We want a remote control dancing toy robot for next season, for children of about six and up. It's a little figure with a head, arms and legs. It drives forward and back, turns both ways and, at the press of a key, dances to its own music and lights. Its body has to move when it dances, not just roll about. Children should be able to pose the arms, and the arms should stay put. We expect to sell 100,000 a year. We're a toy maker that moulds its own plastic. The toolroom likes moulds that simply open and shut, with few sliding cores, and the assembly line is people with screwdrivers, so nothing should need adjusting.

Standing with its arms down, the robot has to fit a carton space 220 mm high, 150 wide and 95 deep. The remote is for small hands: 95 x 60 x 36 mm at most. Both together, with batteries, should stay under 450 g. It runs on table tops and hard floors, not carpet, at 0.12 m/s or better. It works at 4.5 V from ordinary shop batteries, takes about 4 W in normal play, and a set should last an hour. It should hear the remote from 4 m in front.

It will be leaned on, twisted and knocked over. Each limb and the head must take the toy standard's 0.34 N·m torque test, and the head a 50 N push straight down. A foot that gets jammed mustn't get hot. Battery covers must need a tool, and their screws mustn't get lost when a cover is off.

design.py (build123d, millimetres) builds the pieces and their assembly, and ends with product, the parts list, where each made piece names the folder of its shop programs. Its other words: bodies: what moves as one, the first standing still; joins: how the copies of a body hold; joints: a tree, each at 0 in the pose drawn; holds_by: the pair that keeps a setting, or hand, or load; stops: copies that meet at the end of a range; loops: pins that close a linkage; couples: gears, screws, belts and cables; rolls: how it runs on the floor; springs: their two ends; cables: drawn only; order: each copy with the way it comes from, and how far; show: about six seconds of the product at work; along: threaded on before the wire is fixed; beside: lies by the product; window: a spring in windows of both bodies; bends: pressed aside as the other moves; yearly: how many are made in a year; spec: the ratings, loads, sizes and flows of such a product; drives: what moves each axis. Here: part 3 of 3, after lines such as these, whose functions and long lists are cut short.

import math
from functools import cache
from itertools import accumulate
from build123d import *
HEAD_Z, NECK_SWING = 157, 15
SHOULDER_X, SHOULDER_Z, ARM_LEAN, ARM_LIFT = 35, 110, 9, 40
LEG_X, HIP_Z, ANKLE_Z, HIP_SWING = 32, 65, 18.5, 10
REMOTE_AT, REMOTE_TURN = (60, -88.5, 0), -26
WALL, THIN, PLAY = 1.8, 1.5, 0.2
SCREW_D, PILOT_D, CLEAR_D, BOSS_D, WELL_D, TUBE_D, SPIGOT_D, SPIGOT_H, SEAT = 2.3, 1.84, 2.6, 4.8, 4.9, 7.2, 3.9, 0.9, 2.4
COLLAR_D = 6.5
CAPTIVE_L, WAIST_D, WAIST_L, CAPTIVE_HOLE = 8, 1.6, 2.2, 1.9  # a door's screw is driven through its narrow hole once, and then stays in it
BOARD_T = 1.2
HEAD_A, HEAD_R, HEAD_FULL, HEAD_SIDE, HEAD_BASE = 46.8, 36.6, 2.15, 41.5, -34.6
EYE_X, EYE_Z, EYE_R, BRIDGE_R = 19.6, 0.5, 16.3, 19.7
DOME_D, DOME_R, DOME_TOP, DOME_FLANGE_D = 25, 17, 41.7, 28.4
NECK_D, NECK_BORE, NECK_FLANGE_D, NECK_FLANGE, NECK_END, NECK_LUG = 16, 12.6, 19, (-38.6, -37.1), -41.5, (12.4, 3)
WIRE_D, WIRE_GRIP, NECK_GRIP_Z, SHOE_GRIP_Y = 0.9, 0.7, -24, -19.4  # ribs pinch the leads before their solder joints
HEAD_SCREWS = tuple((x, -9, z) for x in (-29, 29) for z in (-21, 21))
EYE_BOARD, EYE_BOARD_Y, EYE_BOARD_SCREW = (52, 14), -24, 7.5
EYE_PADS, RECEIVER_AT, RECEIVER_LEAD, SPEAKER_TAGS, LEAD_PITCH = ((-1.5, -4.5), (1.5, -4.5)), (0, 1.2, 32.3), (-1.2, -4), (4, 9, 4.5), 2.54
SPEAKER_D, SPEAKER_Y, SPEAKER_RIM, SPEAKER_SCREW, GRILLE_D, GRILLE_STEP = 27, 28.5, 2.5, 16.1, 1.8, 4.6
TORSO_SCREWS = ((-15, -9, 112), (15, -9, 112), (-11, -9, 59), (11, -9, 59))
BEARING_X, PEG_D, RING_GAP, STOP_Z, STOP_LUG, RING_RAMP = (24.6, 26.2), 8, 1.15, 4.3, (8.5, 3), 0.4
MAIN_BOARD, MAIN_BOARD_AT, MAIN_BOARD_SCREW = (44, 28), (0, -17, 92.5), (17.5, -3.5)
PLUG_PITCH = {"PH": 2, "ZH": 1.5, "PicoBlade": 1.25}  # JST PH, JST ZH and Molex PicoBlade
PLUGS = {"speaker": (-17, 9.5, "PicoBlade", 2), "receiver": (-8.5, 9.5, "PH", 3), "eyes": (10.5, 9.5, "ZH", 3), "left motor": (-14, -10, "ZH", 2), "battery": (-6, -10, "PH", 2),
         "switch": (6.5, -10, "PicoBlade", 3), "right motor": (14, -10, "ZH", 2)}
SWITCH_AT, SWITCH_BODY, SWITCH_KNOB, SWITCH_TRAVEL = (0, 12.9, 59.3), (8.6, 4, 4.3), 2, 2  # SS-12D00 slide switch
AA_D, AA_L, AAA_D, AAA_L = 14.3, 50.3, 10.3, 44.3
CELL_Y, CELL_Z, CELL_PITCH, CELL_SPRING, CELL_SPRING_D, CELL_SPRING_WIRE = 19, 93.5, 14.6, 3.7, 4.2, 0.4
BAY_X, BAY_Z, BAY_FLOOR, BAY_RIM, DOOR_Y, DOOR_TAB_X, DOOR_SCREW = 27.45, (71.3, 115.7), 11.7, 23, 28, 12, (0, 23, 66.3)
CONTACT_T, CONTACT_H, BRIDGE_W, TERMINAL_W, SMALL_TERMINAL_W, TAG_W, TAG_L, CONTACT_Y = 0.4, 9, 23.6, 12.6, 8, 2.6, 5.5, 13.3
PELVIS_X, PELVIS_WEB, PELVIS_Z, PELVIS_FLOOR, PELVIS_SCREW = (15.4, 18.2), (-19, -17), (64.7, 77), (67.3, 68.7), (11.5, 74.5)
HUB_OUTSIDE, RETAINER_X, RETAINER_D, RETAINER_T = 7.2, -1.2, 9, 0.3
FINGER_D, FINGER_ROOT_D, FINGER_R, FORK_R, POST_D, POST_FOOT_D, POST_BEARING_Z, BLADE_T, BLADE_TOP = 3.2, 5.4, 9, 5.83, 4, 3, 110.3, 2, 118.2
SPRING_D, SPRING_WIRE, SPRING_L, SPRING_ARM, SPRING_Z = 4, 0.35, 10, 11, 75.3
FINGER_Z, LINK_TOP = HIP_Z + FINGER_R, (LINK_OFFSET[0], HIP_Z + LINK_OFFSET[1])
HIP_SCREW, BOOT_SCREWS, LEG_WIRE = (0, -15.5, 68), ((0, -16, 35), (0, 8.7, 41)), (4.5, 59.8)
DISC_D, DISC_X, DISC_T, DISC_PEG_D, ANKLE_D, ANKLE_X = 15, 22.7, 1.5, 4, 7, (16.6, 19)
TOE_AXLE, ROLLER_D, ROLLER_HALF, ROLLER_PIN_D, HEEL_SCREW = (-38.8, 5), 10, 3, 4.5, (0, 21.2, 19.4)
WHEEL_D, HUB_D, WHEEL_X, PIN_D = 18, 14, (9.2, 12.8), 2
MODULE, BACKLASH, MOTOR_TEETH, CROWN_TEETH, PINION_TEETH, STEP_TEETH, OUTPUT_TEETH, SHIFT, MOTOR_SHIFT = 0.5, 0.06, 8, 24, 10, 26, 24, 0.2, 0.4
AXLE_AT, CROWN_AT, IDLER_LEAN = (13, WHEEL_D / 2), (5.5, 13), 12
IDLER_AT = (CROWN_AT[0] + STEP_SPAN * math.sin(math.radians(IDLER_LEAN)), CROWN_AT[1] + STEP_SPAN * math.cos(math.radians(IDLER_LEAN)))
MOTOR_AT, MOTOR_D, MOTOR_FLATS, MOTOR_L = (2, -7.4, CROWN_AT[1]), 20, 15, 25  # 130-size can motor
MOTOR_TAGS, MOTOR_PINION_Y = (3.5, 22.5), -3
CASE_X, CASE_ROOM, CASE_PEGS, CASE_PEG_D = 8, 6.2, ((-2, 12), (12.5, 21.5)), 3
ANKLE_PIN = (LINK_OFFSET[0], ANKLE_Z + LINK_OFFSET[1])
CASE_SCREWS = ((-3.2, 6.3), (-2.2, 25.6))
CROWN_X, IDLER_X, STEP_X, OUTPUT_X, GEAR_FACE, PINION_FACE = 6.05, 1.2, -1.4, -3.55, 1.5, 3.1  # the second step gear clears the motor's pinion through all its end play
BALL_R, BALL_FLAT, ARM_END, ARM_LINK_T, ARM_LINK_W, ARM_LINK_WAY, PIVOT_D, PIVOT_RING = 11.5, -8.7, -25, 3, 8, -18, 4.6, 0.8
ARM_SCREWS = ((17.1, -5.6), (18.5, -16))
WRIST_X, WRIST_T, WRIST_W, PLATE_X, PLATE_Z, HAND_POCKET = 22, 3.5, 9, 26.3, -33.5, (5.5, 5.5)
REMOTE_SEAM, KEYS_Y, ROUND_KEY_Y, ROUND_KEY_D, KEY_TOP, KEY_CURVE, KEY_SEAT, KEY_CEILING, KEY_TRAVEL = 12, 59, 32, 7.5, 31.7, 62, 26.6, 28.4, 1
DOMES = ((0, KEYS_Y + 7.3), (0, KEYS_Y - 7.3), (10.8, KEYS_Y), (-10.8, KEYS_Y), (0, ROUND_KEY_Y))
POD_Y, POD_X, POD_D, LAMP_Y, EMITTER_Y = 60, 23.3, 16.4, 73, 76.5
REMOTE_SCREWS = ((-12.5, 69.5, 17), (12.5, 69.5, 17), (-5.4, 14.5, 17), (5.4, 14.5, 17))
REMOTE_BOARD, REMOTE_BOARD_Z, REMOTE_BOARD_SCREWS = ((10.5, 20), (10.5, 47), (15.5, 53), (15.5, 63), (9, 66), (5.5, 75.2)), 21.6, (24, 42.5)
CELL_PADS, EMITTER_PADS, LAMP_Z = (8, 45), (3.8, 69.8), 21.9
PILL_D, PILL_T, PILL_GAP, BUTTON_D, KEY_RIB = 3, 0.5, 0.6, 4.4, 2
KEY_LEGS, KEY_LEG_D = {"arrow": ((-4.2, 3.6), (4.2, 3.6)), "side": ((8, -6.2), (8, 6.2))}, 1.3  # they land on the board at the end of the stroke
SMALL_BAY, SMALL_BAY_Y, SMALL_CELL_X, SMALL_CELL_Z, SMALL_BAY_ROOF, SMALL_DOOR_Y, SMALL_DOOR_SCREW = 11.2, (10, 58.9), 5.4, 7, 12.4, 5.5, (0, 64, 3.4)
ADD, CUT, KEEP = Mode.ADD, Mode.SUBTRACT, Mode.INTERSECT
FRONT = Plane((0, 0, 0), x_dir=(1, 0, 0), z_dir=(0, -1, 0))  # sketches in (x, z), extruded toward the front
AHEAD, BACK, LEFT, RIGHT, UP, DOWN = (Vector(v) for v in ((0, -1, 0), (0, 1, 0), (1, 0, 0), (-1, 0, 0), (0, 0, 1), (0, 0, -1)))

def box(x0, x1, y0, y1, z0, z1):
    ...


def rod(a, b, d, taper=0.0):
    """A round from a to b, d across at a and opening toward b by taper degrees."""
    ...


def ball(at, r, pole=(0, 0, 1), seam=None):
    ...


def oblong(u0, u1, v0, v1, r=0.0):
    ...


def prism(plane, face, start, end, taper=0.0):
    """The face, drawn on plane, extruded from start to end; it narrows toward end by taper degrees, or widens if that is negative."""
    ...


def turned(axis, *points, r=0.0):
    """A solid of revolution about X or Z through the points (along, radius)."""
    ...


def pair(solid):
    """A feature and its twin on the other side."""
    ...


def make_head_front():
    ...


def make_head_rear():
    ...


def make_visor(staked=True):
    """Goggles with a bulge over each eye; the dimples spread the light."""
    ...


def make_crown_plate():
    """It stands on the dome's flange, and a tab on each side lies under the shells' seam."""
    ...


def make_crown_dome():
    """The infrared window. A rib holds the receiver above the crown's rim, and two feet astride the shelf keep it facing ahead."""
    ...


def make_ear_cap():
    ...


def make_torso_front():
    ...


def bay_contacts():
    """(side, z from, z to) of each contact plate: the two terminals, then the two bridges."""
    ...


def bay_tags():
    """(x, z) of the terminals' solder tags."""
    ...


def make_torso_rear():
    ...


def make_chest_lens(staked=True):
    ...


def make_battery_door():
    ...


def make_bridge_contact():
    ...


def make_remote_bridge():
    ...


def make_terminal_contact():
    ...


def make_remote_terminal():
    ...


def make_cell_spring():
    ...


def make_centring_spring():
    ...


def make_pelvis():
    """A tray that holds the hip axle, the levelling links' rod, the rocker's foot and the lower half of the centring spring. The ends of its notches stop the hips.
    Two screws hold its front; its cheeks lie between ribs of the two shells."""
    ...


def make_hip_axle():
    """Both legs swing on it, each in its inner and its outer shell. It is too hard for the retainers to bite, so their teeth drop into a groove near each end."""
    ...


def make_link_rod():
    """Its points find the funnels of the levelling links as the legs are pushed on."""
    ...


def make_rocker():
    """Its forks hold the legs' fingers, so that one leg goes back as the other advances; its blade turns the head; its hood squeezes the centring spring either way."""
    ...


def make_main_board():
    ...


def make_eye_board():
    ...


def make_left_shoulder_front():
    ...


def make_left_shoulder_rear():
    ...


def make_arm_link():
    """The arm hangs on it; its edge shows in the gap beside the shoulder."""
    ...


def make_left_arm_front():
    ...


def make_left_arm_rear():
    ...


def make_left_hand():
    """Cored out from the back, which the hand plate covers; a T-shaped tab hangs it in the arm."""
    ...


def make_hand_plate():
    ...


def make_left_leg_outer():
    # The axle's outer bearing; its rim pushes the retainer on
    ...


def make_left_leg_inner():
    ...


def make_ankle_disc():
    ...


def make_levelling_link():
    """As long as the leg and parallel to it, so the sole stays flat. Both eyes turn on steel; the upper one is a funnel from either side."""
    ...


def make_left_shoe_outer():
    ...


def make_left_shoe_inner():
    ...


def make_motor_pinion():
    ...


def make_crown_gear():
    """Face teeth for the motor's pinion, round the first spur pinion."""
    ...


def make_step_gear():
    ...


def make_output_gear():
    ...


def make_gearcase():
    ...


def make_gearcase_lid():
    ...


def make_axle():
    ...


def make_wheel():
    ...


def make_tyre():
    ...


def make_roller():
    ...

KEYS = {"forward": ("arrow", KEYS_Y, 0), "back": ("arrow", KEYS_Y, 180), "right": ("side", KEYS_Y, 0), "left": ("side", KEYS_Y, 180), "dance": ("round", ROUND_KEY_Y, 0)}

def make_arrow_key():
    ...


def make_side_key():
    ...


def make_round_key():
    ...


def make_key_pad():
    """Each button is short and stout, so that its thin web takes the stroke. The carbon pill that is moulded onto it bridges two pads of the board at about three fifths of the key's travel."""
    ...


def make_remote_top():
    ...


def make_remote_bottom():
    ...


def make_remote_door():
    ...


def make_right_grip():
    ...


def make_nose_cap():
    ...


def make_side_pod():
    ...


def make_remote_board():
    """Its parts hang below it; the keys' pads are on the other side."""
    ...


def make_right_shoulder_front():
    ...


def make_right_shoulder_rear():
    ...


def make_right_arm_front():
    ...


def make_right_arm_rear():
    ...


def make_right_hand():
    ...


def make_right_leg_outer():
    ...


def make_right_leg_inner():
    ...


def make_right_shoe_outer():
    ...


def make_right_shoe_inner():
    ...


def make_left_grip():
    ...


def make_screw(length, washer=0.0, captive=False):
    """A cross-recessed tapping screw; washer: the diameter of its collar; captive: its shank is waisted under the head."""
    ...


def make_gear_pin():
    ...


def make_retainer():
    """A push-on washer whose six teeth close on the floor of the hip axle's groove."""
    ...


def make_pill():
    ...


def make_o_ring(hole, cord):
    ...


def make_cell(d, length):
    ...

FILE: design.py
@cache
def make_motor():
    """The can, with its front face at z = 0 and its two solder tags on the upper flat."""
    x, back = MOTOR_TAGS
    with BuildPart() as motor:
        with BuildSketch():
            Circle(MOTOR_D / 2)
            Rectangle(MOTOR_D, MOTOR_FLATS, mode=KEEP)
        extrude(amount=-MOTOR_L)
        add([rod((0, 0, 0), (0, 0, 1.6), 6), rod((0, 0, -MOTOR_L), (0, 0, -MOTOR_L - 2), 10)])
        add(pair(box(x - 0.9, x + 0.9, MOTOR_FLATS / 2 - 1, MOTOR_FLATS / 2 + 0.4, -back - 1, -back + 1)))
        add(rod((0, 0, -MOTOR_L), (0, 0, 2), PIN_D + 0.06), mode=CUT)
    return motor.part


def make_motor_shaft():
    with BuildPart() as shaft:
        add(rod((0, 0, 0.05 - MOTOR_L), (0, 0, 9.5), PIN_D))
    return shaft.part


def make_speaker():
    """It sounds toward -z."""
    r, z = SPEAKER_D / 2, SPEAKER_TAGS[2]
    with BuildPart() as speaker:
        add(turned(Axis.Z, (1.2, 0), (1.2, 4), (0.4, r - 1.6), (0, r - 1.5), (0, r), (SPEAKER_RIM, r), (SPEAKER_RIM, r - 1.4), (z, r - 2.5), (z, 7), (8, 7), (8, 0)))
    return speaker.part


def make_receiver():
    """It stands upright and looks ahead."""
    y, z = RECEIVER_LEAD
    with BuildPart() as receiver:
        add(box(-3.2, 3.2, -3.2, 0, 0, 6.9))
        add(ball((0, -3.2, 4), 2))
        add([box(x - 0.25, x + 0.25, y - 0.25, y + 0.25, z, 0.5) for x in (-LEAD_PITCH, 0, LEAD_PITCH)])
    return receiver.part


def make_switch_body():
    wide, deep, high = SWITCH_BODY
    with BuildPart() as body:
        add(box(-wide / 2, wide / 2, -deep, 0, -high / 2, high / 2))
        add([box(x - 0.3, x + 0.3, -deep - 3.5, -deep, -0.2, 0.2) for x in (-LEAD_PITCH, 0, LEAD_PITCH)])
        add(box(-(SWITCH_KNOB + SWITCH_TRAVEL) / 2, (SWITCH_KNOB + SWITCH_TRAVEL) / 2, -2, 1, -SWITCH_KNOB / 2 - 0.05, SWITCH_KNOB / 2 + 0.05), mode=CUT)
    return body.part


def make_switch_knob():
    with BuildPart() as knob:
        add(prism(FRONT, oblong(-SWITCH_KNOB / 2, SWITCH_KNOB / 2, -SWITCH_KNOB / 2, SWITCH_KNOB / 2, r=0.3), 1.95, -6))
    return knob.part


def make_lamp(d, high, legs):
    r = d / 2
    with BuildPart() as lamp:
        add([rod((0, 0, 0), (0, 0, 1), d + 0.8), rod((0, 0, 0), (0, 0, high - r), d), ball((0, 0, high - r), r - 0.01)])
        add(pair(rod((LEAD_PITCH / 2, 0, 0), (LEAD_PITCH / 2, 0, -legs), 0.6)))
    return lamp.part


# ---------------------------------------------------------------- Places

SIDES = {"left": 1, "right": -1}
HEAD = Location((0, 0, HEAD_Z))
REMOTE = Location(REMOTE_AT, REMOTE_TURN)
ARMS = [Location((s * SHOULDER_X, 0, SHOULDER_Z), (-ARM_LEAN, 0, 0)) for s in SIDES.values()]
LEGS = [Location((s * LEG_X, 0, 0)) for s in SIDES.values()]


def facing(at, way, x_dir=None):
    """A place whose z axis points along way."""
    return Plane(Vector(at), x_dir=x_dir, z_dir=way).location


def driven(places, way, seat=SEAT):
    """Screws whose heads look along way."""
    return [facing(Vector(at) + way * seat, way) for at in places]


def meshed(at, count, mate_at, mate_count, mate_turn):
    """The turn at which a gear's teeth lie in its mate's gaps."""
    line = math.degrees(math.atan2(mate_at[1] - at[1], at[0] - mate_at[0]))
    return line + 180 + 180 / count + (line - mate_turn) * mate_count / count


IDLER_TURN = meshed(IDLER_AT, STEP_TEETH, CROWN_AT, PINION_TEETH, 0)
STEP_TURN = meshed(CROWN_AT, STEP_TEETH, IDLER_AT, PINION_TEETH, IDLER_TURN)
OUTPUT_TURN = meshed(AXLE_AT, OUTPUT_TEETH, CROWN_AT, PINION_TEETH, STEP_TURN)


def geared(x, at, turn):
    return facing((x, *at), RIGHT, BACK) * Location((0, 0, 0), turn)


MOTOR = facing(MOTOR_AT, BACK, RIGHT)
MAIN = facing(MAIN_BOARD_AT, BACK, RIGHT)
EYES = HEAD * facing((0, EYE_BOARD_Y + BOARD_T, EYE_Z), AHEAD, LEFT)
KEYBOARD = REMOTE * facing((0, 0, REMOTE_BOARD_Z), DOWN, RIGHT)
CELL_END = BAY_X - 0.05 - CONTACT_T
CELLS = [(CELL_Z + k * CELL_PITCH, LEFT if k else RIGHT) for k in (-1, 0, 1)]  # height, and the way that the plus end points
CONTACTS = [facing((s * (BAY_X - 0.05), CONTACT_Y, (a + b) / 2), RIGHT * s, UP * s) for s, a, b in bay_contacts()]
SMALL_CELLS = [(SMALL_CELL_X, SMALL_BAY_Y[0] + 0.05 + CONTACT_T, BACK), (-SMALL_CELL_X, SMALL_BAY_Y[1] - 0.05 - CONTACT_T, AHEAD)]
KEY_PLACES = {name: REMOTE * Location((0, y, 0), turn) for name, (_, y, turn) in KEYS.items()}
SHOULDER_RING_X = BEARING_X[0] - RING_GAP / 2

if __name__ == "__main__":
    assembly = Compound(children=[
        make_torso_front(),  # Torso front-1
        make_torso_rear(),  # Torso rear-1
        *[at * make_screw(8) for at in driven(TORSO_SCREWS, BACK)],  # Torso screw
        make_chest_lens(),  # Chest lens-1
        MAIN * make_main_board(),  # Main board-1
        *[MAIN * Location((s * MAIN_BOARD_SCREW[0], MAIN_BOARD_SCREW[1], BOARD_T)) * make_screw(6) for s in (1, -1)],  # Main board screw
        *[at * make_terminal_contact() for at in CONTACTS[:2]],  # Terminal contact
        *[at * make_bridge_contact() for at in CONTACTS[2:]],  # Bridge contact
        *[facing(Vector(0, CELL_Y, z) - way * CELL_END, way) * make_cell_spring() for z, way in CELLS],  # Cell spring
        *[facing(Vector(0, CELL_Y, z) + way * (CELL_END - AA_L), way) * make_cell(AA_D, AA_L) for z, way in CELLS],  # AA cell
        make_battery_door(),  # Battery door-1
        facing(Vector(DOOR_SCREW) + BACK * (THIN + 0.05), BACK) * make_screw(CAPTIVE_L, captive=True),  # Door screw-1
        Location(SWITCH_AT) * make_switch_body(),  # Slide switch-1
        Location(Vector(SWITCH_AT) + LEFT * SWITCH_TRAVEL / 2) * make_switch_knob(),  # Switch knob-1
        make_pelvis(),  # Pelvis-1
        *[facing((s * PELVIS_SCREW[0], PELVIS_WEB[1], PELVIS_SCREW[1]), BACK) * make_screw(8) for s in (1, -1)],  # Pelvis screw
        make_rocker(),  # Rocker-1
        facing((-SPRING_L / 2, -SPRING_ARM, SPRING_Z), LEFT) * make_centring_spring(),  # Centring spring-1
        facing((0, 0, HIP_Z), LEFT) * make_hip_axle(),  # Hip axle-1
        facing((0, *LINK_TOP), LEFT) * make_link_rod(),  # Link rod-1

        HEAD * make_head_front(),  # Head front-1
        HEAD * make_head_rear(),  # Head rear-1
        *[HEAD * at * make_screw(8) for at in driven(HEAD_SCREWS, BACK)],  # Head screw
        HEAD * make_visor(),  # Visor-1
        HEAD * make_crown_plate(),  # Crown plate-1
        HEAD * make_crown_dome(),  # Crown dome-1
        *[HEAD * Location((0, 0, 0), turn) * make_ear_cap() for turn in (0, 180)],  # Ear cap
        EYES * make_eye_board(),  # Eye board-1
        *[EYES * facing((s * EYE_BOARD_SCREW, 0, 0), DOWN) * make_screw(6) for s in (1, -1)],  # Eye board screw
        HEAD * Location(RECEIVER_AT) * make_receiver(),  # Receiver-1
        HEAD * facing((0, SPEAKER_Y, 0), AHEAD) * make_speaker(),  # Speaker-1
        *[HEAD * facing((s * SPEAKER_SCREW, SPEAKER_Y - SPEAKER_RIM, 0), AHEAD) * make_screw(6, COLLAR_D) for s in (1, -1)],  # Speaker screw

        ARMS[0] * make_left_shoulder_front(),  # Left shoulder front-1
        ARMS[0] * make_left_shoulder_rear(),  # Left shoulder rear-1
        ARMS[0] * make_left_arm_front(),  # Left arm front-1
        ARMS[0] * make_left_arm_rear(),  # Left arm rear-1
        ARMS[0] * make_left_hand(),  # Left hand-1
        ARMS[1] * make_right_shoulder_front(),  # Right shoulder front-1
        ARMS[1] * make_right_shoulder_rear(),  # Right shoulder rear-1
        ARMS[1] * make_right_arm_front(),  # Right arm front-1
        ARMS[1] * make_right_arm_rear(),  # Right arm rear-1
        ARMS[1] * make_right_hand(),  # Right hand-1
        *[arm * Location((0, 0, 0), 90 - 90 * s) * make_arm_link() for arm, s in zip(ARMS, (1, -1))],  # Arm link
        *[arm * facing((s * PLATE_X, 0, PLATE_Z), LEFT * s, UP) * make_hand_plate() for arm, s in zip(ARMS, (1, -1))],  # Hand plate
        *[facing((s * SHOULDER_RING_X, 0, SHOULDER_Z), LEFT) * make_o_ring(PEG_D, 1.5) for s in (1, -1)],  # Shoulder ring
        *[arm * facing(BACK * (ARM_LINK_T + PIVOT_RING) / 2, BACK) * make_o_ring(4.5, 1) for arm in ARMS],  # Pivot ring
        *[arm * facing(BACK * (ARM_LINK_T / 2 + PIVOT_RING + SEAT), BACK) * make_screw(8) for arm in ARMS],  # Shoulder screw
        *[arm * facing((s * x, ARM_LINK_T / 2 + SEAT, z), BACK) * make_screw(8) for arm, s in zip(ARMS, (1, -1)) for x, z in ARM_SCREWS],  # Arm screw

        LEGS[0] * make_left_leg_outer(),  # Left leg outer-1
        LEGS[0] * make_left_leg_inner(),  # Left leg inner-1
        LEGS[0] * make_left_shoe_outer(),  # Left shoe outer-1
        LEGS[0] * make_left_shoe_inner(),  # Left shoe inner-1
        LEGS[1] * make_right_leg_outer(),  # Right leg outer-1
        LEGS[1] * make_right_leg_inner(),  # Right leg inner-1
        LEGS[1] * make_right_shoe_outer(),  # Right shoe outer-1
        LEGS[1] * make_right_shoe_inner(),  # Right shoe inner-1
        *[leg * facing((s * RETAINER_X, 0, HIP_Z), LEFT * s) * make_retainer() for leg, s in zip(LEGS, (1, -1))],  # Hip retainer
        *[leg * driven([HIP_SCREW], LEFT * s)[0] * make_screw(8) for leg, s in zip(LEGS, (1, -1))],  # Thigh screw
        *[leg * at * make_screw(8) for leg, s in zip(LEGS, (1, -1)) for at in driven(BOOT_SCREWS, RIGHT * s)],  # Boot screw
        *[leg * at * make_screw(8) for leg, s in zip(LEGS, (1, -1)) for at in driven((HEEL_SCREW, (-s * (ROLLER_HALF + PLAY), *TOE_AXLE)), RIGHT * s)],  # Shoe screw

        *[leg * facing((s * DISC_X, 0, ANKLE_Z), LEFT * s, BACK * s) * make_ankle_disc() for leg in LEGS for s in (1, -1)],  # Ankle disc
        *[leg * facing((0, *ANKLE_PIN), LEFT, BACK) * make_levelling_link() for leg in LEGS],  # Levelling link
        *[leg * facing((0, *TOE_AXLE), LEFT) * make_roller() for leg in LEGS],  # Roller

        *[leg * make_gearcase() for leg in LEGS],  # Gearcase
        *[leg * make_gearcase_lid() for leg in LEGS],  # Gearcase lid
        *[leg * facing((CASE_X, *at), LEFT) * make_screw(12) for leg in LEGS for at in CASE_SCREWS],  # Gearcase screw
        *[leg * MOTOR * make_motor() for leg in LEGS],  # Motor
        *[leg * MOTOR * make_motor_shaft() for leg in LEGS],  # Motor shaft
        *[leg * MOTOR * Location((0, 0, MOTOR_PINION_Y - MOTOR_AT[1]), 180 / MOTOR_TEETH) * make_motor_pinion() for leg in LEGS],  # Motor pinion
        *[leg * facing((-CASE_X, *at), LEFT) * make_gear_pin() for leg in LEGS for at in (CROWN_AT, IDLER_AT)],  # Gear pin
        *[leg * facing((-CASE_X, *ANKLE_PIN), LEFT) * make_gear_pin() for leg in LEGS],  # Link pin
        *[leg * geared(CROWN_X, CROWN_AT, 0) * make_crown_gear() for leg in LEGS],  # Crown gear
        *[leg * at * make_step_gear() for leg in LEGS for at in (geared(IDLER_X, IDLER_AT, IDLER_TURN), geared(STEP_X, CROWN_AT, STEP_TURN))],  # Step gear
        *[leg * geared(OUTPUT_X, AXLE_AT, OUTPUT_TURN) * make_output_gear() for leg in LEGS],  # Output gear
        *[leg * facing((0, *AXLE_AT), LEFT) * make_axle() for leg in LEGS],  # Axle
        *[leg * facing((s * WHEEL_X[0], *AXLE_AT), LEFT * s) * make_wheel() for leg in LEGS for s in (1, -1)],  # Wheel
        *[leg * facing((s * WHEEL_X[0], *AXLE_AT), LEFT * s) * make_tyre() for leg in LEGS for s in (1, -1)],  # Tyre

        REMOTE * make_remote_top(),  # Remote top-1
        REMOTE * make_remote_bottom(),  # Remote bottom-1
        *[REMOTE * at * make_screw(8) for at in driven(REMOTE_SCREWS, DOWN)],  # Remote screw
        *[KEY_PLACES[name] * make_arrow_key() for name in ("forward", "back")],  # Arrow key
        *[KEY_PLACES[name] * make_side_key() for name in ("right", "left")],  # Side key
        KEY_PLACES["dance"] * make_round_key(),  # Round key-1
        REMOTE * make_key_pad(),  # Key pad-1
        *[REMOTE * Location((*at, REMOTE_BOARD_Z + PILL_GAP)) * make_pill() for at in DOMES],  # Carbon pill
        KEYBOARD * make_remote_board(),  # Remote board-1
        *[KEYBOARD * Location((0, y, BOARD_T)) * make_screw(6) for y in REMOTE_BOARD_SCREWS],  # Remote board screw
        REMOTE * Location((0, LAMP_Y, LAMP_Z)) * make_lamp(3, 5.2, 3.4),  # Indicator-1
        REMOTE * facing((0, EMITTER_Y, REMOTE_SEAM), BACK, LEFT) * make_lamp(5, 8.6, 3),  # Emitter-1
        REMOTE * make_right_grip(),  # Right grip-1
        REMOTE * make_left_grip(),  # Left grip-1
        REMOTE * make_nose_cap(),  # Nose cap-1
        *[REMOTE * facing((s * POD_X, POD_Y, REMOTE_SEAM), LEFT * s, UP) * make_side_pod() for s in (1, -1)],  # Side pod
        REMOTE * facing((0, SMALL_BAY_Y[0] + 0.05, SMALL_BAY_ROOF - 0.9), BACK, LEFT) * make_remote_bridge(),  # Remote bridge-1
        *[REMOTE * facing((x, SMALL_BAY_Y[1] - 0.05, SMALL_BAY_ROOF - 0.9), AHEAD, RIGHT) * make_remote_terminal() for x, _, _ in SMALL_CELLS],  # Remote terminal
        *[REMOTE * facing((x, y, SMALL_CELL_Z), way) * make_cell_spring() for x, y, way in SMALL_CELLS],  # Remote spring
        *[REMOTE * facing(Vector(x, y, SMALL_CELL_Z) + way * CELL_SPRING, way) * make_cell(AAA_D, AAA_L) for x, y, way in SMALL_CELLS],  # AAA cell
        REMOTE * make_remote_door(),  # Remote door-1
        REMOTE * facing(Vector(SMALL_DOOR_SCREW) + DOWN * 1.3, DOWN) * make_screw(CAPTIVE_L, captive=True),  # Remote door screw-1
    ])


# ---------------------------------------------------------------- The product

def xyz(at, place=Location()):
    return [round(v, 3) for v in (place * Location(Vector(at))).position]


def aim(way, place=Location()):
    return xyz(way, Location((0, 0, 0), place.orientation))


def copies(name, *numbers):
    return [f"{name}-{k}" for k in numbers]


def made(material, finish, *names, **more):
    return {name: {"folder": name.lower().replace(" ", "_"), "material": material, "finish": finish, **more} for name in names}


def bought(what, *names, **more):
    return {name: {"bought": what, **more} for name in names}


def put(names, way=None, travel=30, place=Location(), **more):
    return {"put": [names] if isinstance(names, str) else names, **({"from": aim(way, place), "travel": travel} if way else {}), **more}


def group(name, *steps):
    return {"group": name, "steps": list(steps)}


def hinge(name, on, moves, at, axis=LEFT, place=Location(), **more):
    return {"name": name, "type": "hinge", "on": on, "moves": moves, "at": xyz(at, place), "axis": aim(axis, place), **more}


def lead(colour, *points):
    """A stranded 28 AWG wire through (body, point)."""
    spots = [Vector(at) for _, at in points]
    ways = [(spots[min(k + 1, len(spots) - 1)] - spots[max(k - 1, 0)]).normalized() for k in range(len(spots))]
    return {"d": WIRE_D, "finish": f"{colour} plastic", "through": [[body, xyz(at), xyz(way)] for (body, _), at, way in zip(points, spots, ways)]}


def plug(name, pin):
    """A lead's first points, as it leaves its socket on the main board."""
    x, y, series, pins = PLUGS[name]
    return [("torso", xyz((x + (pin - (pins - 1) / 2) * PLUG_PITCH[series], y, BOARD_T + z), MAIN)) for z in (0, 7)]


def neck_lead(colour, name, pin, x, y, grip_x, *onward):
    """Round the rocker's bearing, up the hollow neck beside the blade, and between the ribs that pinch it."""
    return lead(colour, *plug(name, pin), ("torso", (x + math.copysign(3.4, x), y - 1, POST_BEARING_Z - 1)), ("head", (x, y, HEAD_Z + NECK_END + 1)),
                ("head", (x, y, HEAD_Z + HEAD_BASE - 1)), *(("head", (grip_x, 0, HEAD_Z + NECK_GRIP_Z + dz)) for dz in (-1.5, 0, 1.5)), *(("head", xyz(at, HEAD)) for at in onward))


def motor_lead(colour, side, pin):
    """Over the finger, behind the pelvis, in at the thigh's notch with a loop for the hip, and under the shoe's rib to the motor's tag."""
    s, k = SIDES[side], pin - 0.5
    x, (y, z), tag = s * LEG_X, LEG_WIRE, Vector(xyz((2 * k * MOTOR_TAGS[0], MOTOR_FLATS / 2 + 0.4, -MOTOR_TAGS[1]), MOTOR)) + (s * LEG_X, 0, 0)
    return lead(colour, *plug(f"{side} motor", pin), ("torso", (s * 13.5 + k, 1, 81)), ("torso", (s * 13.8 + k, 8.2, 73)), ("torso", (s * 17.2, 8.2 + k, 64.5)),
                (f"{side} leg", (x - s * 11, y + k, z)), (f"{side} leg", (x - s * 7.5, y + k, z - 0.3)), (f"{side} leg", (x - s * 4.5, 1 + k, 52)),
                (f"{side} leg", (x - s * 5.5 + k, -9.5, 40)), (f"{side} foot", (x - s * 5.5 + k, -11.6, 27.5)), (f"{side} foot", (x - s * 5.5 + k, -12.8, 23)),
                *((f"{side} foot", (tag.X * share + (x - s * 4.5) * (1 - share), SHOE_GRIP_Y + dy, tag.Z)) for share, dy in ((0.55, 1.2), (0.7, -1.2))), (f"{side} foot", tag))


def arm_steps(side, n):
    place, name = ARMS[n - 1], side.capitalize()
    return [group(f"{side} hand", put(f"{name} hand-1"), put(f"Hand plate-{n}", LEFT * SIDES[side], 15, place)),
            group(f"{side} arm", put(f"{name} shoulder front-1"), put(f"Arm link-{n}", BACK, 20, place), put(f"Pivot ring-{n}", BACK, 20, place),
                  put(f"{name} shoulder rear-1", BACK, 30, place), put(f"Shoulder screw-{n}", BACK, 25, place), put(f"Shoulder ring-{n}", in_place="opened"),
                  put(f"{name} arm front-1", AHEAD, 30, place), put(f"@{side} hand", BACK, 30, place), put(f"{name} arm rear-1", BACK, 30, place),
                  put(copies("Arm screw", 2 * n - 1, 2 * n), BACK, 25, place))]


def foot_steps(side, n):
    out, name, both = LEFT * SIDES[side], side.capitalize(), (2 * n - 1, 2 * n)
    wheels = [group(f"wheel {k}", put(f"Wheel-{k}"), put(f"Tyre-{k}", way, 10)) for k, way in zip(both, (LEFT, RIGHT))]
    return [*wheels, group(f"{side} motor", put([f"Motor-{n}", f"Motor shaft-{n}"]), put(f"Motor pinion-{n}", BACK, 10)),
            group(f"{side} axle", put(f"Axle-{n}"), put(f"Output gear-{n}", RIGHT, 15)),
            group(f"{side} foot", put(f"Gearcase-{n}"), put([*copies("Gear pin", *both), f"Link pin-{n}"], LEFT), put(f"@{side} axle", LEFT), put(f"Step gear-{2 * n}", LEFT), put(f"Step gear-{2 * n - 1}", LEFT),
                  put(f"@{side} motor", LEFT), put(f"Crown gear-{n}", LEFT), put(f"Levelling link-{n}", LEFT), put(f"Gearcase lid-{n}", LEFT), put(copies("Gearcase screw", *both), LEFT),
                  put(f"@wheel {2 * n - 1}", LEFT, 15), put(f"@wheel {2 * n}", RIGHT, 15), put(f"{name} shoe outer-1", out, 40), put(f"Roller-{n}", -out), put(f"{name} shoe inner-1", -out, 40),
                  put(copies("Shoe screw", *both), -out))]


def leg_steps(side, n):
    """The closed leg is pushed onto the axle, gripped by its sole; the link's eye then lies within 1.4 mm of the rod, whose point finds it from 1.8 mm."""
    out, name = LEFT * SIDES[side], side.capitalize()
    return [*foot_steps(side, n),
            group(f"{side} leg", put(f"{name} leg inner-1"), put(f"@{side} foot", out, 50), put(f"Hip retainer-{n}", out), put(f"{name} leg outer-1", out, 40), put(f"Thigh screw-{n}", out),
                  put(copies("Boot screw", 2 * n - 1, 2 * n), -out), put(f"Ankle disc-{2 * n - 1}", LEFT, 10), put(f"Ankle disc-{2 * n}", RIGHT, 10)),
            put(f"@{side} leg", out, 50)]


def shuffle(way):
    """The wheels roll one foot ahead and the other back, as far as the legs swing; the neck follows them."""
    turn = way * math.degrees((HIP_Z - ANKLE_Z) * math.sin(math.radians(HIP_SWING)) / (WHEEL_D / 2))
    return {"left wheels": round(turn), "right wheels": -round(turn), "neck": way * NECK_SWING}


WHITE, BLACK, SILVER, BLUE, NATURAL = "white plastic", "black plastic", "#a4a6ad plastic", "translucent #1c22d0 plastic", "#efeadc plastic"
HANDED = [f"{side} {part}" for side in ("Left", "Right") for part in ("shoulder front", "shoulder rear", "arm front", "arm rear", "hand", "leg outer", "leg inner")]
COLLAR_THREAD = [{"male": True, "d": SCREW_D, "pitch": -1, "from": [0, 0, 0], "to": [0, 0, -6]}]
CAPTIVE_THREAD = [{"male": True, "d": SCREW_D, "pitch": -1, "from": [0, 0, -WAIST_L], "to": [0, 0, -CAPTIVE_L]}]
MOTOR_NAME = "130-size DC motor 4.5 V 0.4 A, 8000 rpm, knurled shaft, 100 nF across its brushes"  # the knurl is drawn plain
SWITCH_NAME = "slide switch SS-12D00G6, 50 V 0.5 A"
KEY_COPIES = dict(zip(KEYS, ("Arrow key-1", "Arrow key-2", "Side key-1", "Side key-2", "Round key-1")))
PILLS = copies("Carbon pill", 1, 2, 3, 4, 5)
# From straight down, where the corner of the shoulder's lug meets the torso
STOP_ANGLE = round(90 + math.degrees(math.asin(STOP_Z / math.hypot(*STOP_LUG)) - math.atan2(STOP_LUG[1], STOP_LUG[0])), 1)
ARM_RANGE = [ARM_LEAN - STOP_ANGLE, ARM_LEAN + STOP_ANGLE]
LIMBS = list(zip(SIDES, (1, 2), SIDES.values(), ARMS, LEGS))
PLUS_TAG, MINUS_TAG = ((x, CONTACT_Y - TAG_L + 0.5, z) for x, z in bay_tags())

product = {
    "name": "Remote-control dancing toy robot",
    "yearly": 100000,
    "pieces": {
        **made("ABS", WHITE, "Torso front", "Torso rear", "Battery door", "Head front", "Head rear", *HANDED, "Remote top", "Remote bottom", "Remote door"),
        **made("ABS", NATURAL, "Gearcase", "Gearcase lid"),
        **made("acetal (POM)", "#e9c9a0 plastic", "Arm link"),
        **made("ABS", BLACK, "Crown plate", "Ear cap", "Hand plate", "Ankle disc", "Left shoe outer", "Left shoe inner", "Right shoe outer", "Right shoe inner"),
        **made("ABS", SILVER, "Arrow key", "Side key", "Round key", "Right grip", "Left grip", "Side pod"),
        **made("ABS", "#5c5e66 plastic", "Nose cap"),
        # Visor and dome meet the floor in a fall; the chest lens lies 10 mm behind the line from visor to toes
        **made("PC", BLUE, "Visor", set=True),
        **made("PC", BLUE, "Crown dome"),
        **made("PS", BLUE, "Chest lens", set=True),
        **made("acetal (POM)", NATURAL, "Pelvis", "Rocker", "Levelling link", "Crown gear", "Step gear", "Output gear", "Wheel"),
        **made("acetal (POM)", BLACK, "Roller"),
        **made("PA6", NATURAL, "Motor pinion"),
        **made("TPE", "black rubber", "Tyre"),
        **made("silicone", "light grey rubber", "Key pad"),
        **made("mild steel S235", "zinc steel", "Axle"),
        **made("bolt steel 23MnB4", "zinc steel", "Hip axle", "Link rod"),
        **made("steel DC01", "nickel", "Terminal contact", "Bridge contact", "Remote terminal", "Remote bridge"),
        **made("spring steel", "nickel", "Cell spring", "Centring spring"),
        **made("spring steel", "nickel", "Remote spring", folder="cell_spring"),
        **made("FR4", "green plastic", "Main board", "Eye board", "Remote board"),
        **bought("TAPPING 2.3x8", "Torso screw", "Head screw", "Shoulder screw", "Arm screw", "Thigh screw", "Boot screw", "Shoe screw", "Remote screw", "Pelvis screw"),
        **bought("TAPPING 2.3x6", "Main board screw", "Eye board screw", "Remote board screw"),
        **bought("TAPPING 2.3x12", "Gearcase screw"),
        **bought("washer-head tapping screw 2.3 x 6", "Speaker screw", finish="zinc steel", material="steel", grams=0.5, threads=COLLAR_THREAD),
        **bought("captive tapping screw 2.3 x 8, waisted shank", "Door screw", "Remote door screw", finish="zinc steel", material="steel", grams=0.4, threads=CAPTIVE_THREAD),
        **bought("ISO2338 2x16", "Gear pin", "Link pin"),
        **bought("push-on retaining clip for a 4 mm shaft, 9 x 0.3", "Hip retainer", finish="blackened steel", material="spring steel", grams=0.1, flexible=True),
        **bought("conductive carbon rubber pill 3 x 0.5, under 100 ohm", "Carbon pill", finish="black rubber", material="silicone", grams=0.01),
        # Both rings are soft, 40 Shore A, and squeezed by a fifth: their friction holds the arm where a hand leaves it
        **bought("ORING 8x1.5", "Shoulder ring"),
        **bought("ORING 4.5x1", "Pivot ring"),
        **bought("CELL AA", "AA cell", grams=23),
        **bought("CELL AAA", "AAA cell", grams=11.5),
        **bought(MOTOR_NAME, "Motor", finish="zinc steel", material="steel", grams=17),
        **bought(MOTOR_NAME, "Motor shaft", finish="steel", material="steel", grams=0.8),
        **bought(SWITCH_NAME, "Slide switch", finish="zinc steel", material="steel", grams=0.4),
        **bought(SWITCH_NAME, "Switch knob", finish="orange plastic", material="PA6", grams=0.1),
        **bought("speaker 27 mm 8 ohm 0.5 W", "Speaker", finish="zinc steel", material="steel", grams=6),
        **bought("infrared receiver VS1838B, 38 kHz, 2.7 to 5.5 V", "Receiver", finish=BLACK, material="epoxy", grams=0.4),
        **bought("red LED 3 mm 0.01 W", "Indicator", finish="#c0181c plastic", material="epoxy", grams=0.1),
        **bought("infrared LED 5 mm 940 nm 0.05 W", "Emitter", finish="clear", material="epoxy", grams=0.3),
    },
    "bodies": {
        "torso": ["Torso front-1"],
        "head": ["Rocker-1", "Head front-1", "Head rear-1", *copies("Head screw", 1, 2, 3, 4), "Visor-1", "Crown plate-1", "Crown dome-1", *copies("Ear cap", 1, 2), "Eye board-1",
                 *copies("Eye board screw", 1, 2), "Receiver-1", "Speaker-1", *copies("Speaker screw", 1, 2)],
        "switch knob": ["Switch knob-1"],
        **{f"{name} key": [copy] for name, copy in KEY_COPIES.items()},
        **{f"{side} {body}": members for side, n, *_ in LIMBS for name, both in [(side.capitalize(), (2 * n - 1, 2 * n))] for body, members in {
            "shoulder": [f"{name} shoulder front-1", f"{name} shoulder rear-1", f"Shoulder screw-{n}", f"Shoulder ring-{n}", f"Pivot ring-{n}"],
            "arm": [f"{name} arm front-1", f"{name} arm rear-1", f"{name} hand-1", f"Hand plate-{n}", f"Arm link-{n}", *copies("Arm screw", *both)],
            "leg": [f"{name} leg outer-1", f"{name} leg inner-1", f"Thigh screw-{n}", *copies("Boot screw", *both), *copies("Ankle disc", *both)],
            "link": [f"Levelling link-{n}"],
            "foot": [f"{name} shoe outer-1", f"{name} shoe inner-1", *copies("Shoe screw", *both), f"Gearcase-{n}", f"Gearcase lid-{n}", *copies("Gearcase screw", *both),
                     *copies("Gear pin", *both), f"Link pin-{n}", f"Motor-{n}"],
            "rotor": [f"Motor shaft-{n}", f"Motor pinion-{n}"],
            "crown": [f"Crown gear-{n}"],
            "idler": [f"Step gear-{2 * n - 1}"],
            "step": [f"Step gear-{2 * n}"],
            "wheels": [f"Axle-{n}", f"Output gear-{n}", *copies("Wheel", *both), *copies("Tyre", *both)],
            "roller": [f"Roller-{n}"]}.items()},
    },
    "joins": [
        ["Visor-1", "Head front-1", "stake"], ["Chest lens-1", "Torso front-1", "stake"], ["Receiver-1", "Crown dome-1", "glue"], ["Slide switch-1", "Torso rear-1", "glue"],
        # The plates are pushed tight into their slots, where barbs keep the bridges and leads the terminals; the doors shut them in
        *[[plate, "Torso rear-1", "press"] for plate in copies("Terminal contact", 1, 2) + copies("Bridge contact", 1, 2)],
        *[[plate, "Remote bottom-1", "press"] for plate in ("Remote bridge-1", *copies("Remote terminal", 1, 2))],
        *[[spring, plate, "solder"] for spring, plate in zip(copies("Cell spring", 1, 2, 3) + copies("Remote spring", 1, 2),
                                                             ("Bridge contact-1", "Bridge contact-2", "Terminal contact-2", "Remote bridge-1", "Remote terminal-2"))],
        *[[trim, "Remote top-1", "glue"] for trim in ("Right grip-1", "Left grip-1", "Nose cap-1", *copies("Side pod", 1, 2))],
        ["Indicator-1", "Remote board-1", "solder"], *[["Key pad-1", pill, "overmould"] for pill in PILLS],
        ["Hip axle-1", "Pelvis-1", "press"], ["Link rod-1", "Pelvis-1", "press"], *[[clip, "Hip axle-1", "clamp"] for clip in copies("Hip retainer", 1, 2)],
        *[[*both, "glue"] for side, n, *_ in LIMBS for name in [side.capitalize()] for both in (
            (f"Hand plate-{n}", f"{name} hand-1"), *zip(copies("Ankle disc", 2 * n - 1, 2 * n), (f"{name} leg outer-1", f"{name} leg inner-1")[::3 - 2 * n]))],
        # Pinions, output gears and wheels go onto knurls; each tyre is stretched over its wheel; the shoe's screws draw its sockets onto the gearcase's tapered pegs
        *[[*both, "press"] for side, n, *_ in LIMBS for name in [side.capitalize()] for both in (
            *zip((f"Gearcase lid-{n}", f"Gearcase-{n}"), (f"{name} shoe outer-1", f"{name} shoe inner-1")[::3 - 2 * n]),
            (f"Motor pinion-{n}", f"Motor shaft-{n}"), (f"Output gear-{n}", f"Axle-{n}"),
            *(both for k in (2 * n - 1, 2 * n) for both in ((f"Wheel-{k}", f"Axle-{n}"), (f"Tyre-{k}", f"Wheel-{k}"))))],
    ],
    "joints": [
        hinge("neck", "torso", "head", (0, 0, POST_BEARING_Z), UP, range=[-NECK_SWING, NECK_SWING]),
        *[joint for side, n, s, arm, leg in LIMBS for name in [side.capitalize()] for joint in (
            hinge(f"{side} shoulder", "torso", f"{side} shoulder", (s * BEARING_X[1], 0, SHOULDER_Z), range=ARM_RANGE, holds_by=[f"Shoulder ring-{n}", "Torso front-1"]),
            hinge(f"{side} arm lift", f"{side} shoulder", f"{side} arm", (0, 0, 0), AHEAD * s, arm, range=[0, ARM_LIFT], holds_by=[f"Pivot ring-{n}", f"Arm link-{n}"]),
            hinge(f"{side} hip", "torso", f"{side} leg", (s * (LEG_X - 4), 0, HIP_Z), range=[-HIP_SWING, HIP_SWING]),
            hinge(f"{side} ankle", f"{side} leg", f"{side} foot", (0, 0, ANKLE_Z), place=leg, range=[-HIP_SWING, HIP_SWING]),
            hinge(f"{side} link", "torso", f"{side} link", (0, *LINK_TOP), place=leg, range=[-HIP_SWING, HIP_SWING]),
            hinge(f"{side} wheels", f"{side} foot", f"{side} wheels", (0, *AXLE_AT), place=leg),
            hinge(f"{side} step", f"{side} foot", f"{side} step", (STEP_X, *CROWN_AT), place=leg),
            hinge(f"{side} idler", f"{side} foot", f"{side} idler", (IDLER_X, *IDLER_AT), place=leg),
            hinge(f"{side} crown", f"{side} foot", f"{side} crown", (MOTOR_AT[0], *CROWN_AT), place=leg),
            hinge(f"{side} rotor", f"{side} foot", f"{side} rotor", MOTOR_AT, BACK, leg),
            hinge(f"{side} roller", f"{side} foot", f"{side} roller", (0, *TOE_AXLE), place=leg))],
        {"name": "switch", "type": "slide", "on": "torso", "moves": "switch knob", "at": xyz(SWITCH_AT), "axis": xyz(RIGHT), "range": [0, SWITCH_TRAVEL],
         "holds_by": ["Slide switch-1", "Switch knob-1"]},
        *[{"name": f"{name} key", "type": "slide", "on": "torso", "moves": f"{name} key", "at": xyz((*at, KEY_SEAT + 1.5), REMOTE), "axis": xyz(DOWN), "range": [0, KEY_TRAVEL]}
          for name, at in zip(KEYS, DOMES)],
    ],
    "stops": [
        *[{"joint": "neck", "at": at, "between": ["Head front-1", "Torso front-1"]} for at in (-NECK_SWING, NECK_SWING)],
        *[{"joint": f"{side} {joint}", "at": at, "between": between} for side, n, *_ in LIMBS for name in [side.capitalize()] for joint, at, between in (
            ("shoulder", ARM_RANGE[0], [f"{name} shoulder front-1", "Torso front-1"]), ("shoulder", ARM_RANGE[1], [f"{name} shoulder rear-1", "Torso rear-1"]),
            *(("arm lift", at, [f"Arm link-{n}", f"{name} shoulder front-1"]) for at in (0, ARM_LIFT)),
            *(("hip", at, [f"{name} leg inner-1", "Pelvis-1"]) for at in (-HIP_SWING, HIP_SWING)),
            *(("ankle", at, [f"{name} leg outer-1", f"{name} shoe outer-1"]) for at in (-HIP_SWING, HIP_SWING)))],
        *[{"joint": "switch", "at": at, "between": ["Switch knob-1", "Slide switch-1"]} for at in (0, SWITCH_TRAVEL)],
        *[{"joint": f"{name} key", "at": 0, "between": [copy, "Remote top-1"]} for name, copy in KEY_COPIES.items()],
        *[{"joint": f"{name} key", "at": KEY_TRAVEL, "between": [copy, "Remote board-1"]} for name, copy in KEY_COPIES.items() if KEYS[name][0] in KEY_LEGS],
    ],
    "loops": [loop for side, n, s, arm, leg in LIMBS for loop in (
        {"between": [f"{side} link", f"{side} foot"], "at": xyz((0, *ANKLE_PIN), leg), "axis": xyz(LEFT)},
        {"between": ["head", f"{side} leg"], "type": "slot", "at": [s * FORK_R, 0, FINGER_Z], "axis": xyz(Vector(s * FORK_R, 0, FINGER_R).normalized()),
         "along": xyz(Vector(s * FINGER_R, 0, -FORK_R).normalized())})],
    "couples": [{"follows": f"{side} {follows}", "drive": f"{side} {drive}", "ratio": ratio, "between": between} for side, n, *_ in LIMBS for follows, drive, ratio, between in (
        ("step", "wheels", -OUTPUT_TEETH / PINION_TEETH, [f"Step gear-{2 * n}", f"Output gear-{n}"]),
        ("idler", "step", -STEP_TEETH / PINION_TEETH, [f"Step gear-{2 * n - 1}", f"Step gear-{2 * n}"]),
        ("crown", "idler", -STEP_TEETH / PINION_TEETH, [f"Crown gear-{n}", f"Step gear-{2 * n - 1}"]),
        ("rotor", "crown", CROWN_TEETH / MOTOR_TEETH, [f"Motor pinion-{n}", f"Crown gear-{n}"]))],
    # 0.4 mN m at 8000 rpm through 48.7 : 1, with 62 % left after four stages: 0.15 m/s, and the tyres slip at 8 mN m. The peak is at the driver's limit of 0.5 A.
    # Feet that run opposite ways swing the legs, and with them the head, up to the stops; then the robot turns on the spot.
    # Starts and stops are ramped over 0.3 s, so that the cells' weight keeps the body at the back of the levelling links' play.
    "drives": [{"joint": f"{side} wheels", "by": [f"Motor-{n}", f"Motor shaft-{n}"], "rated": 0.012, "peak": 0.016, "speed": 985} for side, n, *_ in LIMBS],
    "rolls": {"along": xyz(AHEAD), "wheels": [wheel for side, n, *_ in LIMBS for wheel in ([f"{side} wheels", *copies("Tyre", 2 * n - 1, 2 * n)], [f"{side} roller", f"Roller-{n}"])]},
    "bends": [["Key pad-1", copy] for copy in KEY_COPIES.values()],
    # The spring outweighs the body, which splays the legs, and is light enough that the legs swing before the feet skid round on the floor
    "springs": [{"copy": "Centring spring-1", "from": ["torso", [-SPRING_L / 2, -SPRING_ARM, SPRING_Z]], "to": ["head", [SPRING_L / 2, -SPRING_ARM, SPRING_Z]], "window": True}],
    # Robot: 4.5 V from three AA cells, 0.6 A running and 1.2 A at most, through a resettable fuse, a polarity guard (Q11)
    # and a load switch (Q12). The slide switch works its gate, so it cuts all power and carries none.
    #   Left and right motor, 0.4 A each: a bridge of the driver U2 each, which holds a blocked motor to 0.5 A (1 W), by a pair down each leg.
    #   Speaker: the voice chip U3. Eye board and chest lamps: transistor Q10.
    #   Controller U1 and receiver, 3 mA: a rail of their own behind a diode and 220 uF; the receiver has an RC filter as well.
    #   The leads of speaker, eye board and receiver run through the neck. Seen on its lens, the receiver's legs are output, ground, supply.
    # Remote: one rail, 3 V from two AAA cells, 0.1 A in pulses, through a resettable fuse; the emitter hangs on its transistor Q1.
    # The plugs on the main board's leads, and the leads' slack, are not drawn
    "cables": [
        lead("red", *plug("battery", 0), ("torso", (17, -2, 84.5)), ("torso", (25.5, 3, PLUS_TAG[2])), ("torso", PLUS_TAG)),
        lead("black", *plug("battery", 1), ("torso", (-8, -6, 88)), ("torso", (-24, 2, 99.5)), ("torso", MINUS_TAG)),
        *[lead("orange", *plug("switch", k), ("torso", (-5 - k, 2, 81.5)), ("torso", (-4.6 - k, 7.6, 75)), ("torso", (-3.4 - k, 7.2, 66.5)),
               ("torso", Vector(SWITCH_AT) + (-k * LEAD_PITCH, -SWITCH_BODY[1] - 2, 0.2))) for k in (0, 1)],
        *[motor_lead(colour, side, k) for side in SIDES for k, colour in enumerate(("red", "blue"))],
        *[neck_lead("yellow", "speaker", k, 3.8, 2.6 - 1.2 * k, 4.8 - 1.1 * k, (x, 12, -14), (x, SPEAKER_Y - SPEAKER_TAGS[2], -SPEAKER_TAGS[1])) for k, x in enumerate((SPEAKER_TAGS[0], -SPEAKER_TAGS[0]))],
        *[neck_lead(colour, "receiver", k, 3.2, -0.6 - 1.2 * k, 0.4 + 1.1 * k, (LEAD_PITCH * (k - 1), 0, 15), Vector(RECEIVER_AT) + (LEAD_PITCH * (k - 1), *RECEIVER_LEAD))
          for k, colour in enumerate(("white", "black", "red"))],
        *[neck_lead(colour, "eyes", k, -3.5, -1 - 1.2 * k, 1.1 * k - 4, (x, -11, -12), (x, EYE_BOARD_Y + BOARD_T, EYE_Z + y)) for k, (colour, (x, y)) in enumerate(zip(("red", "blue"), EYE_PADS))],
        *[lead(colour, *(("torso", xyz(at, REMOTE)) for at in ((s * SMALL_CELL_X, SMALL_BAY_Y[1] - 0.25, 16.5), (s * 6.5, 55, 16), (s * CELL_PADS[0], CELL_PADS[1] + 3, 16), (s * CELL_PADS[0], CELL_PADS[1], REMOTE_BOARD_Z - BOARD_T))))
          for s, colour in ((1, "red"), (-1, "black"))],
        *[lead(colour, *(("torso", xyz(at, REMOTE)) for at in ((s * LEAD_PITCH / 2, EMITTER_Y - 3, REMOTE_SEAM), (s * 2.8, 70.6, 14.5), (s * EMITTER_PADS[0], EMITTER_PADS[1], REMOTE_BOARD_Z - BOARD_T))))
          for s, colour in ((1, "red"), (-1, "blue"))],
    ],
    "order": [
        put("Torso front-1"), put("Chest lens-1", AHEAD), put("Main board-1", BACK), put(copies("Main board screw", 1, 2), BACK),
        group("hips", put("Pelvis-1"), put(["Hip axle-1", "Link rod-1"], LEFT, 60), put("Centring spring-1", UP, 15), put("Rocker-1", UP, 20)),
        put("@hips", BACK, 50), put(copies("Pelvis screw", 1, 2), BACK), *leg_steps("left", 1), *leg_steps("right", 2),
        group("back of head", put("Head rear-1"), put("Speaker-1", AHEAD), put(copies("Speaker screw", 1, 2), AHEAD)),
        group("crown", put("Crown dome-1"), put("Receiver-1", DOWN, 25), put("Crown plate-1", UP)),
        group("head", put("Head front-1"), put("Visor-1", AHEAD), put("Eye board-1", BACK), put(copies("Eye board screw", 1, 2), BACK), put(copies("Ear cap", 1, 2), BACK),
              put("@crown", BACK), put("@back of head", BACK, 50), put(copies("Head screw", 1, 2, 3, 4), BACK)),
        put("@head", BACK, 80),
        *arm_steps("left", 1), *arm_steps("right", 2), put("@left arm", BACK, 50), put("@right arm", BACK, 50),
        *[group(f"contact {k}", put(plate), *[put(spring, way, 10)]) for k, (plate, spring, way) in enumerate(zip(("Bridge contact-1", "Bridge contact-2", "Terminal contact-2"), copies("Cell spring", 1, 2, 3), (LEFT, RIGHT, LEFT)))],
        group("back", put("Torso rear-1"), put(["Slide switch-1", "Switch knob-1"], AHEAD), put("Terminal contact-1", BACK), *[put(f"@contact {k}", BACK) for k in range(3)]),
        put("@back", BACK, 50), put(copies("Torso screw", 1, 2, 3, 4), BACK, 40), *[put(f"AA cell-{k}", BACK) for k in (1, 2, 3)],
        put("Battery door-1", path=[[0, 0, -1.5], [0, 30, 0]]), put("Door screw-1", BACK),
        group("remote board", put("Remote board-1"), put("Indicator-1", UP, 10)),
        group("key pad", put("Key pad-1"), put(PILLS, DOWN, 5)),
        group("remote top", put("Remote top-1"), put(list(KEY_COPIES.values()), DOWN), put("@key pad", DOWN), put("@remote board", DOWN), put(copies("Remote board screw", 1, 2), DOWN)),
        group("remote bridge", put("Remote bridge-1"), put("Remote spring-1", BACK, 10, REMOTE)),
        group("remote terminal", put("Remote terminal-2"), put("Remote spring-2", AHEAD, 10, REMOTE)),
        group("remote", put("Remote bottom-1"), put("Remote terminal-1", DOWN), put("@remote terminal", DOWN), put("Emitter-1", UP), put("@remote top", UP),
              put(copies("Remote screw", 1, 2, 3, 4), DOWN), put("@remote bridge", DOWN), put("Right grip-1", LEFT, 20, REMOTE), put("Left grip-1", RIGHT, 20, REMOTE), put("Nose cap-1", BACK, 20, REMOTE),
              put("Side pod-1", LEFT, 10, REMOTE), put("Side pod-2", RIGHT, 10, REMOTE), put(copies("AAA cell", 1, 2), DOWN),
              put("Remote door-1", turn={"at": xyz((0, SMALL_DOOR_Y, 0), REMOTE), "axis": aim(LEFT, REMOTE), "angle": -25}, path=[aim((0, 1, -0.5), REMOTE), [0, 0, -20]]),
              put("Remote door screw-1", DOWN)),
        put("@remote", UP, 40),
    ],
    "show": [
        {"move": {"left shoulder": -80, "right shoulder": -35, "left arm lift": ARM_LIFT / 2, "right arm lift": ARM_LIFT}, "seconds": 1.2},
        {"move": {"switch": SWITCH_TRAVEL}, "seconds": 0.2},
        {"move": {"dance key": KEY_TRAVEL}, "light": True, "seconds": 0.2},
        {"move": {"dance key": 0}, "seconds": 0.2},
        *[{"move": shuffle(way), "seconds": seconds} for way, seconds in ((1, 0.4), (-1, 0.7), (1, 0.7), (-1, 0.7), (0, 0.4))],
        {"move": {"roll": -70}, "seconds": 0.8},
        {"move": {"roll": 0}, "seconds": 0.8},
    ],
    "beside": ["Remote bottom-1"],
    # The mass is an estimate: 320 g for the robot and 65 g for the remote, both with their cells
    # The loads are a child's hand: the 0.34 N m of the toy standard's torque test on each limb, and 50 N down on the head
    "spec": {"grams": 385, "volts": 4.5, "watts": 4,
             "loads": [*({"joint": joint, "newton_metres": 0.34} for joint in ("neck", "left shoulder", "left arm lift", "left hip")),
                       {"on": "Crown dome-1", "newtons": 50, "way": xyz(DOWN), "at": [0, 0, HEAD_Z + DOME_TOP]}]},
}
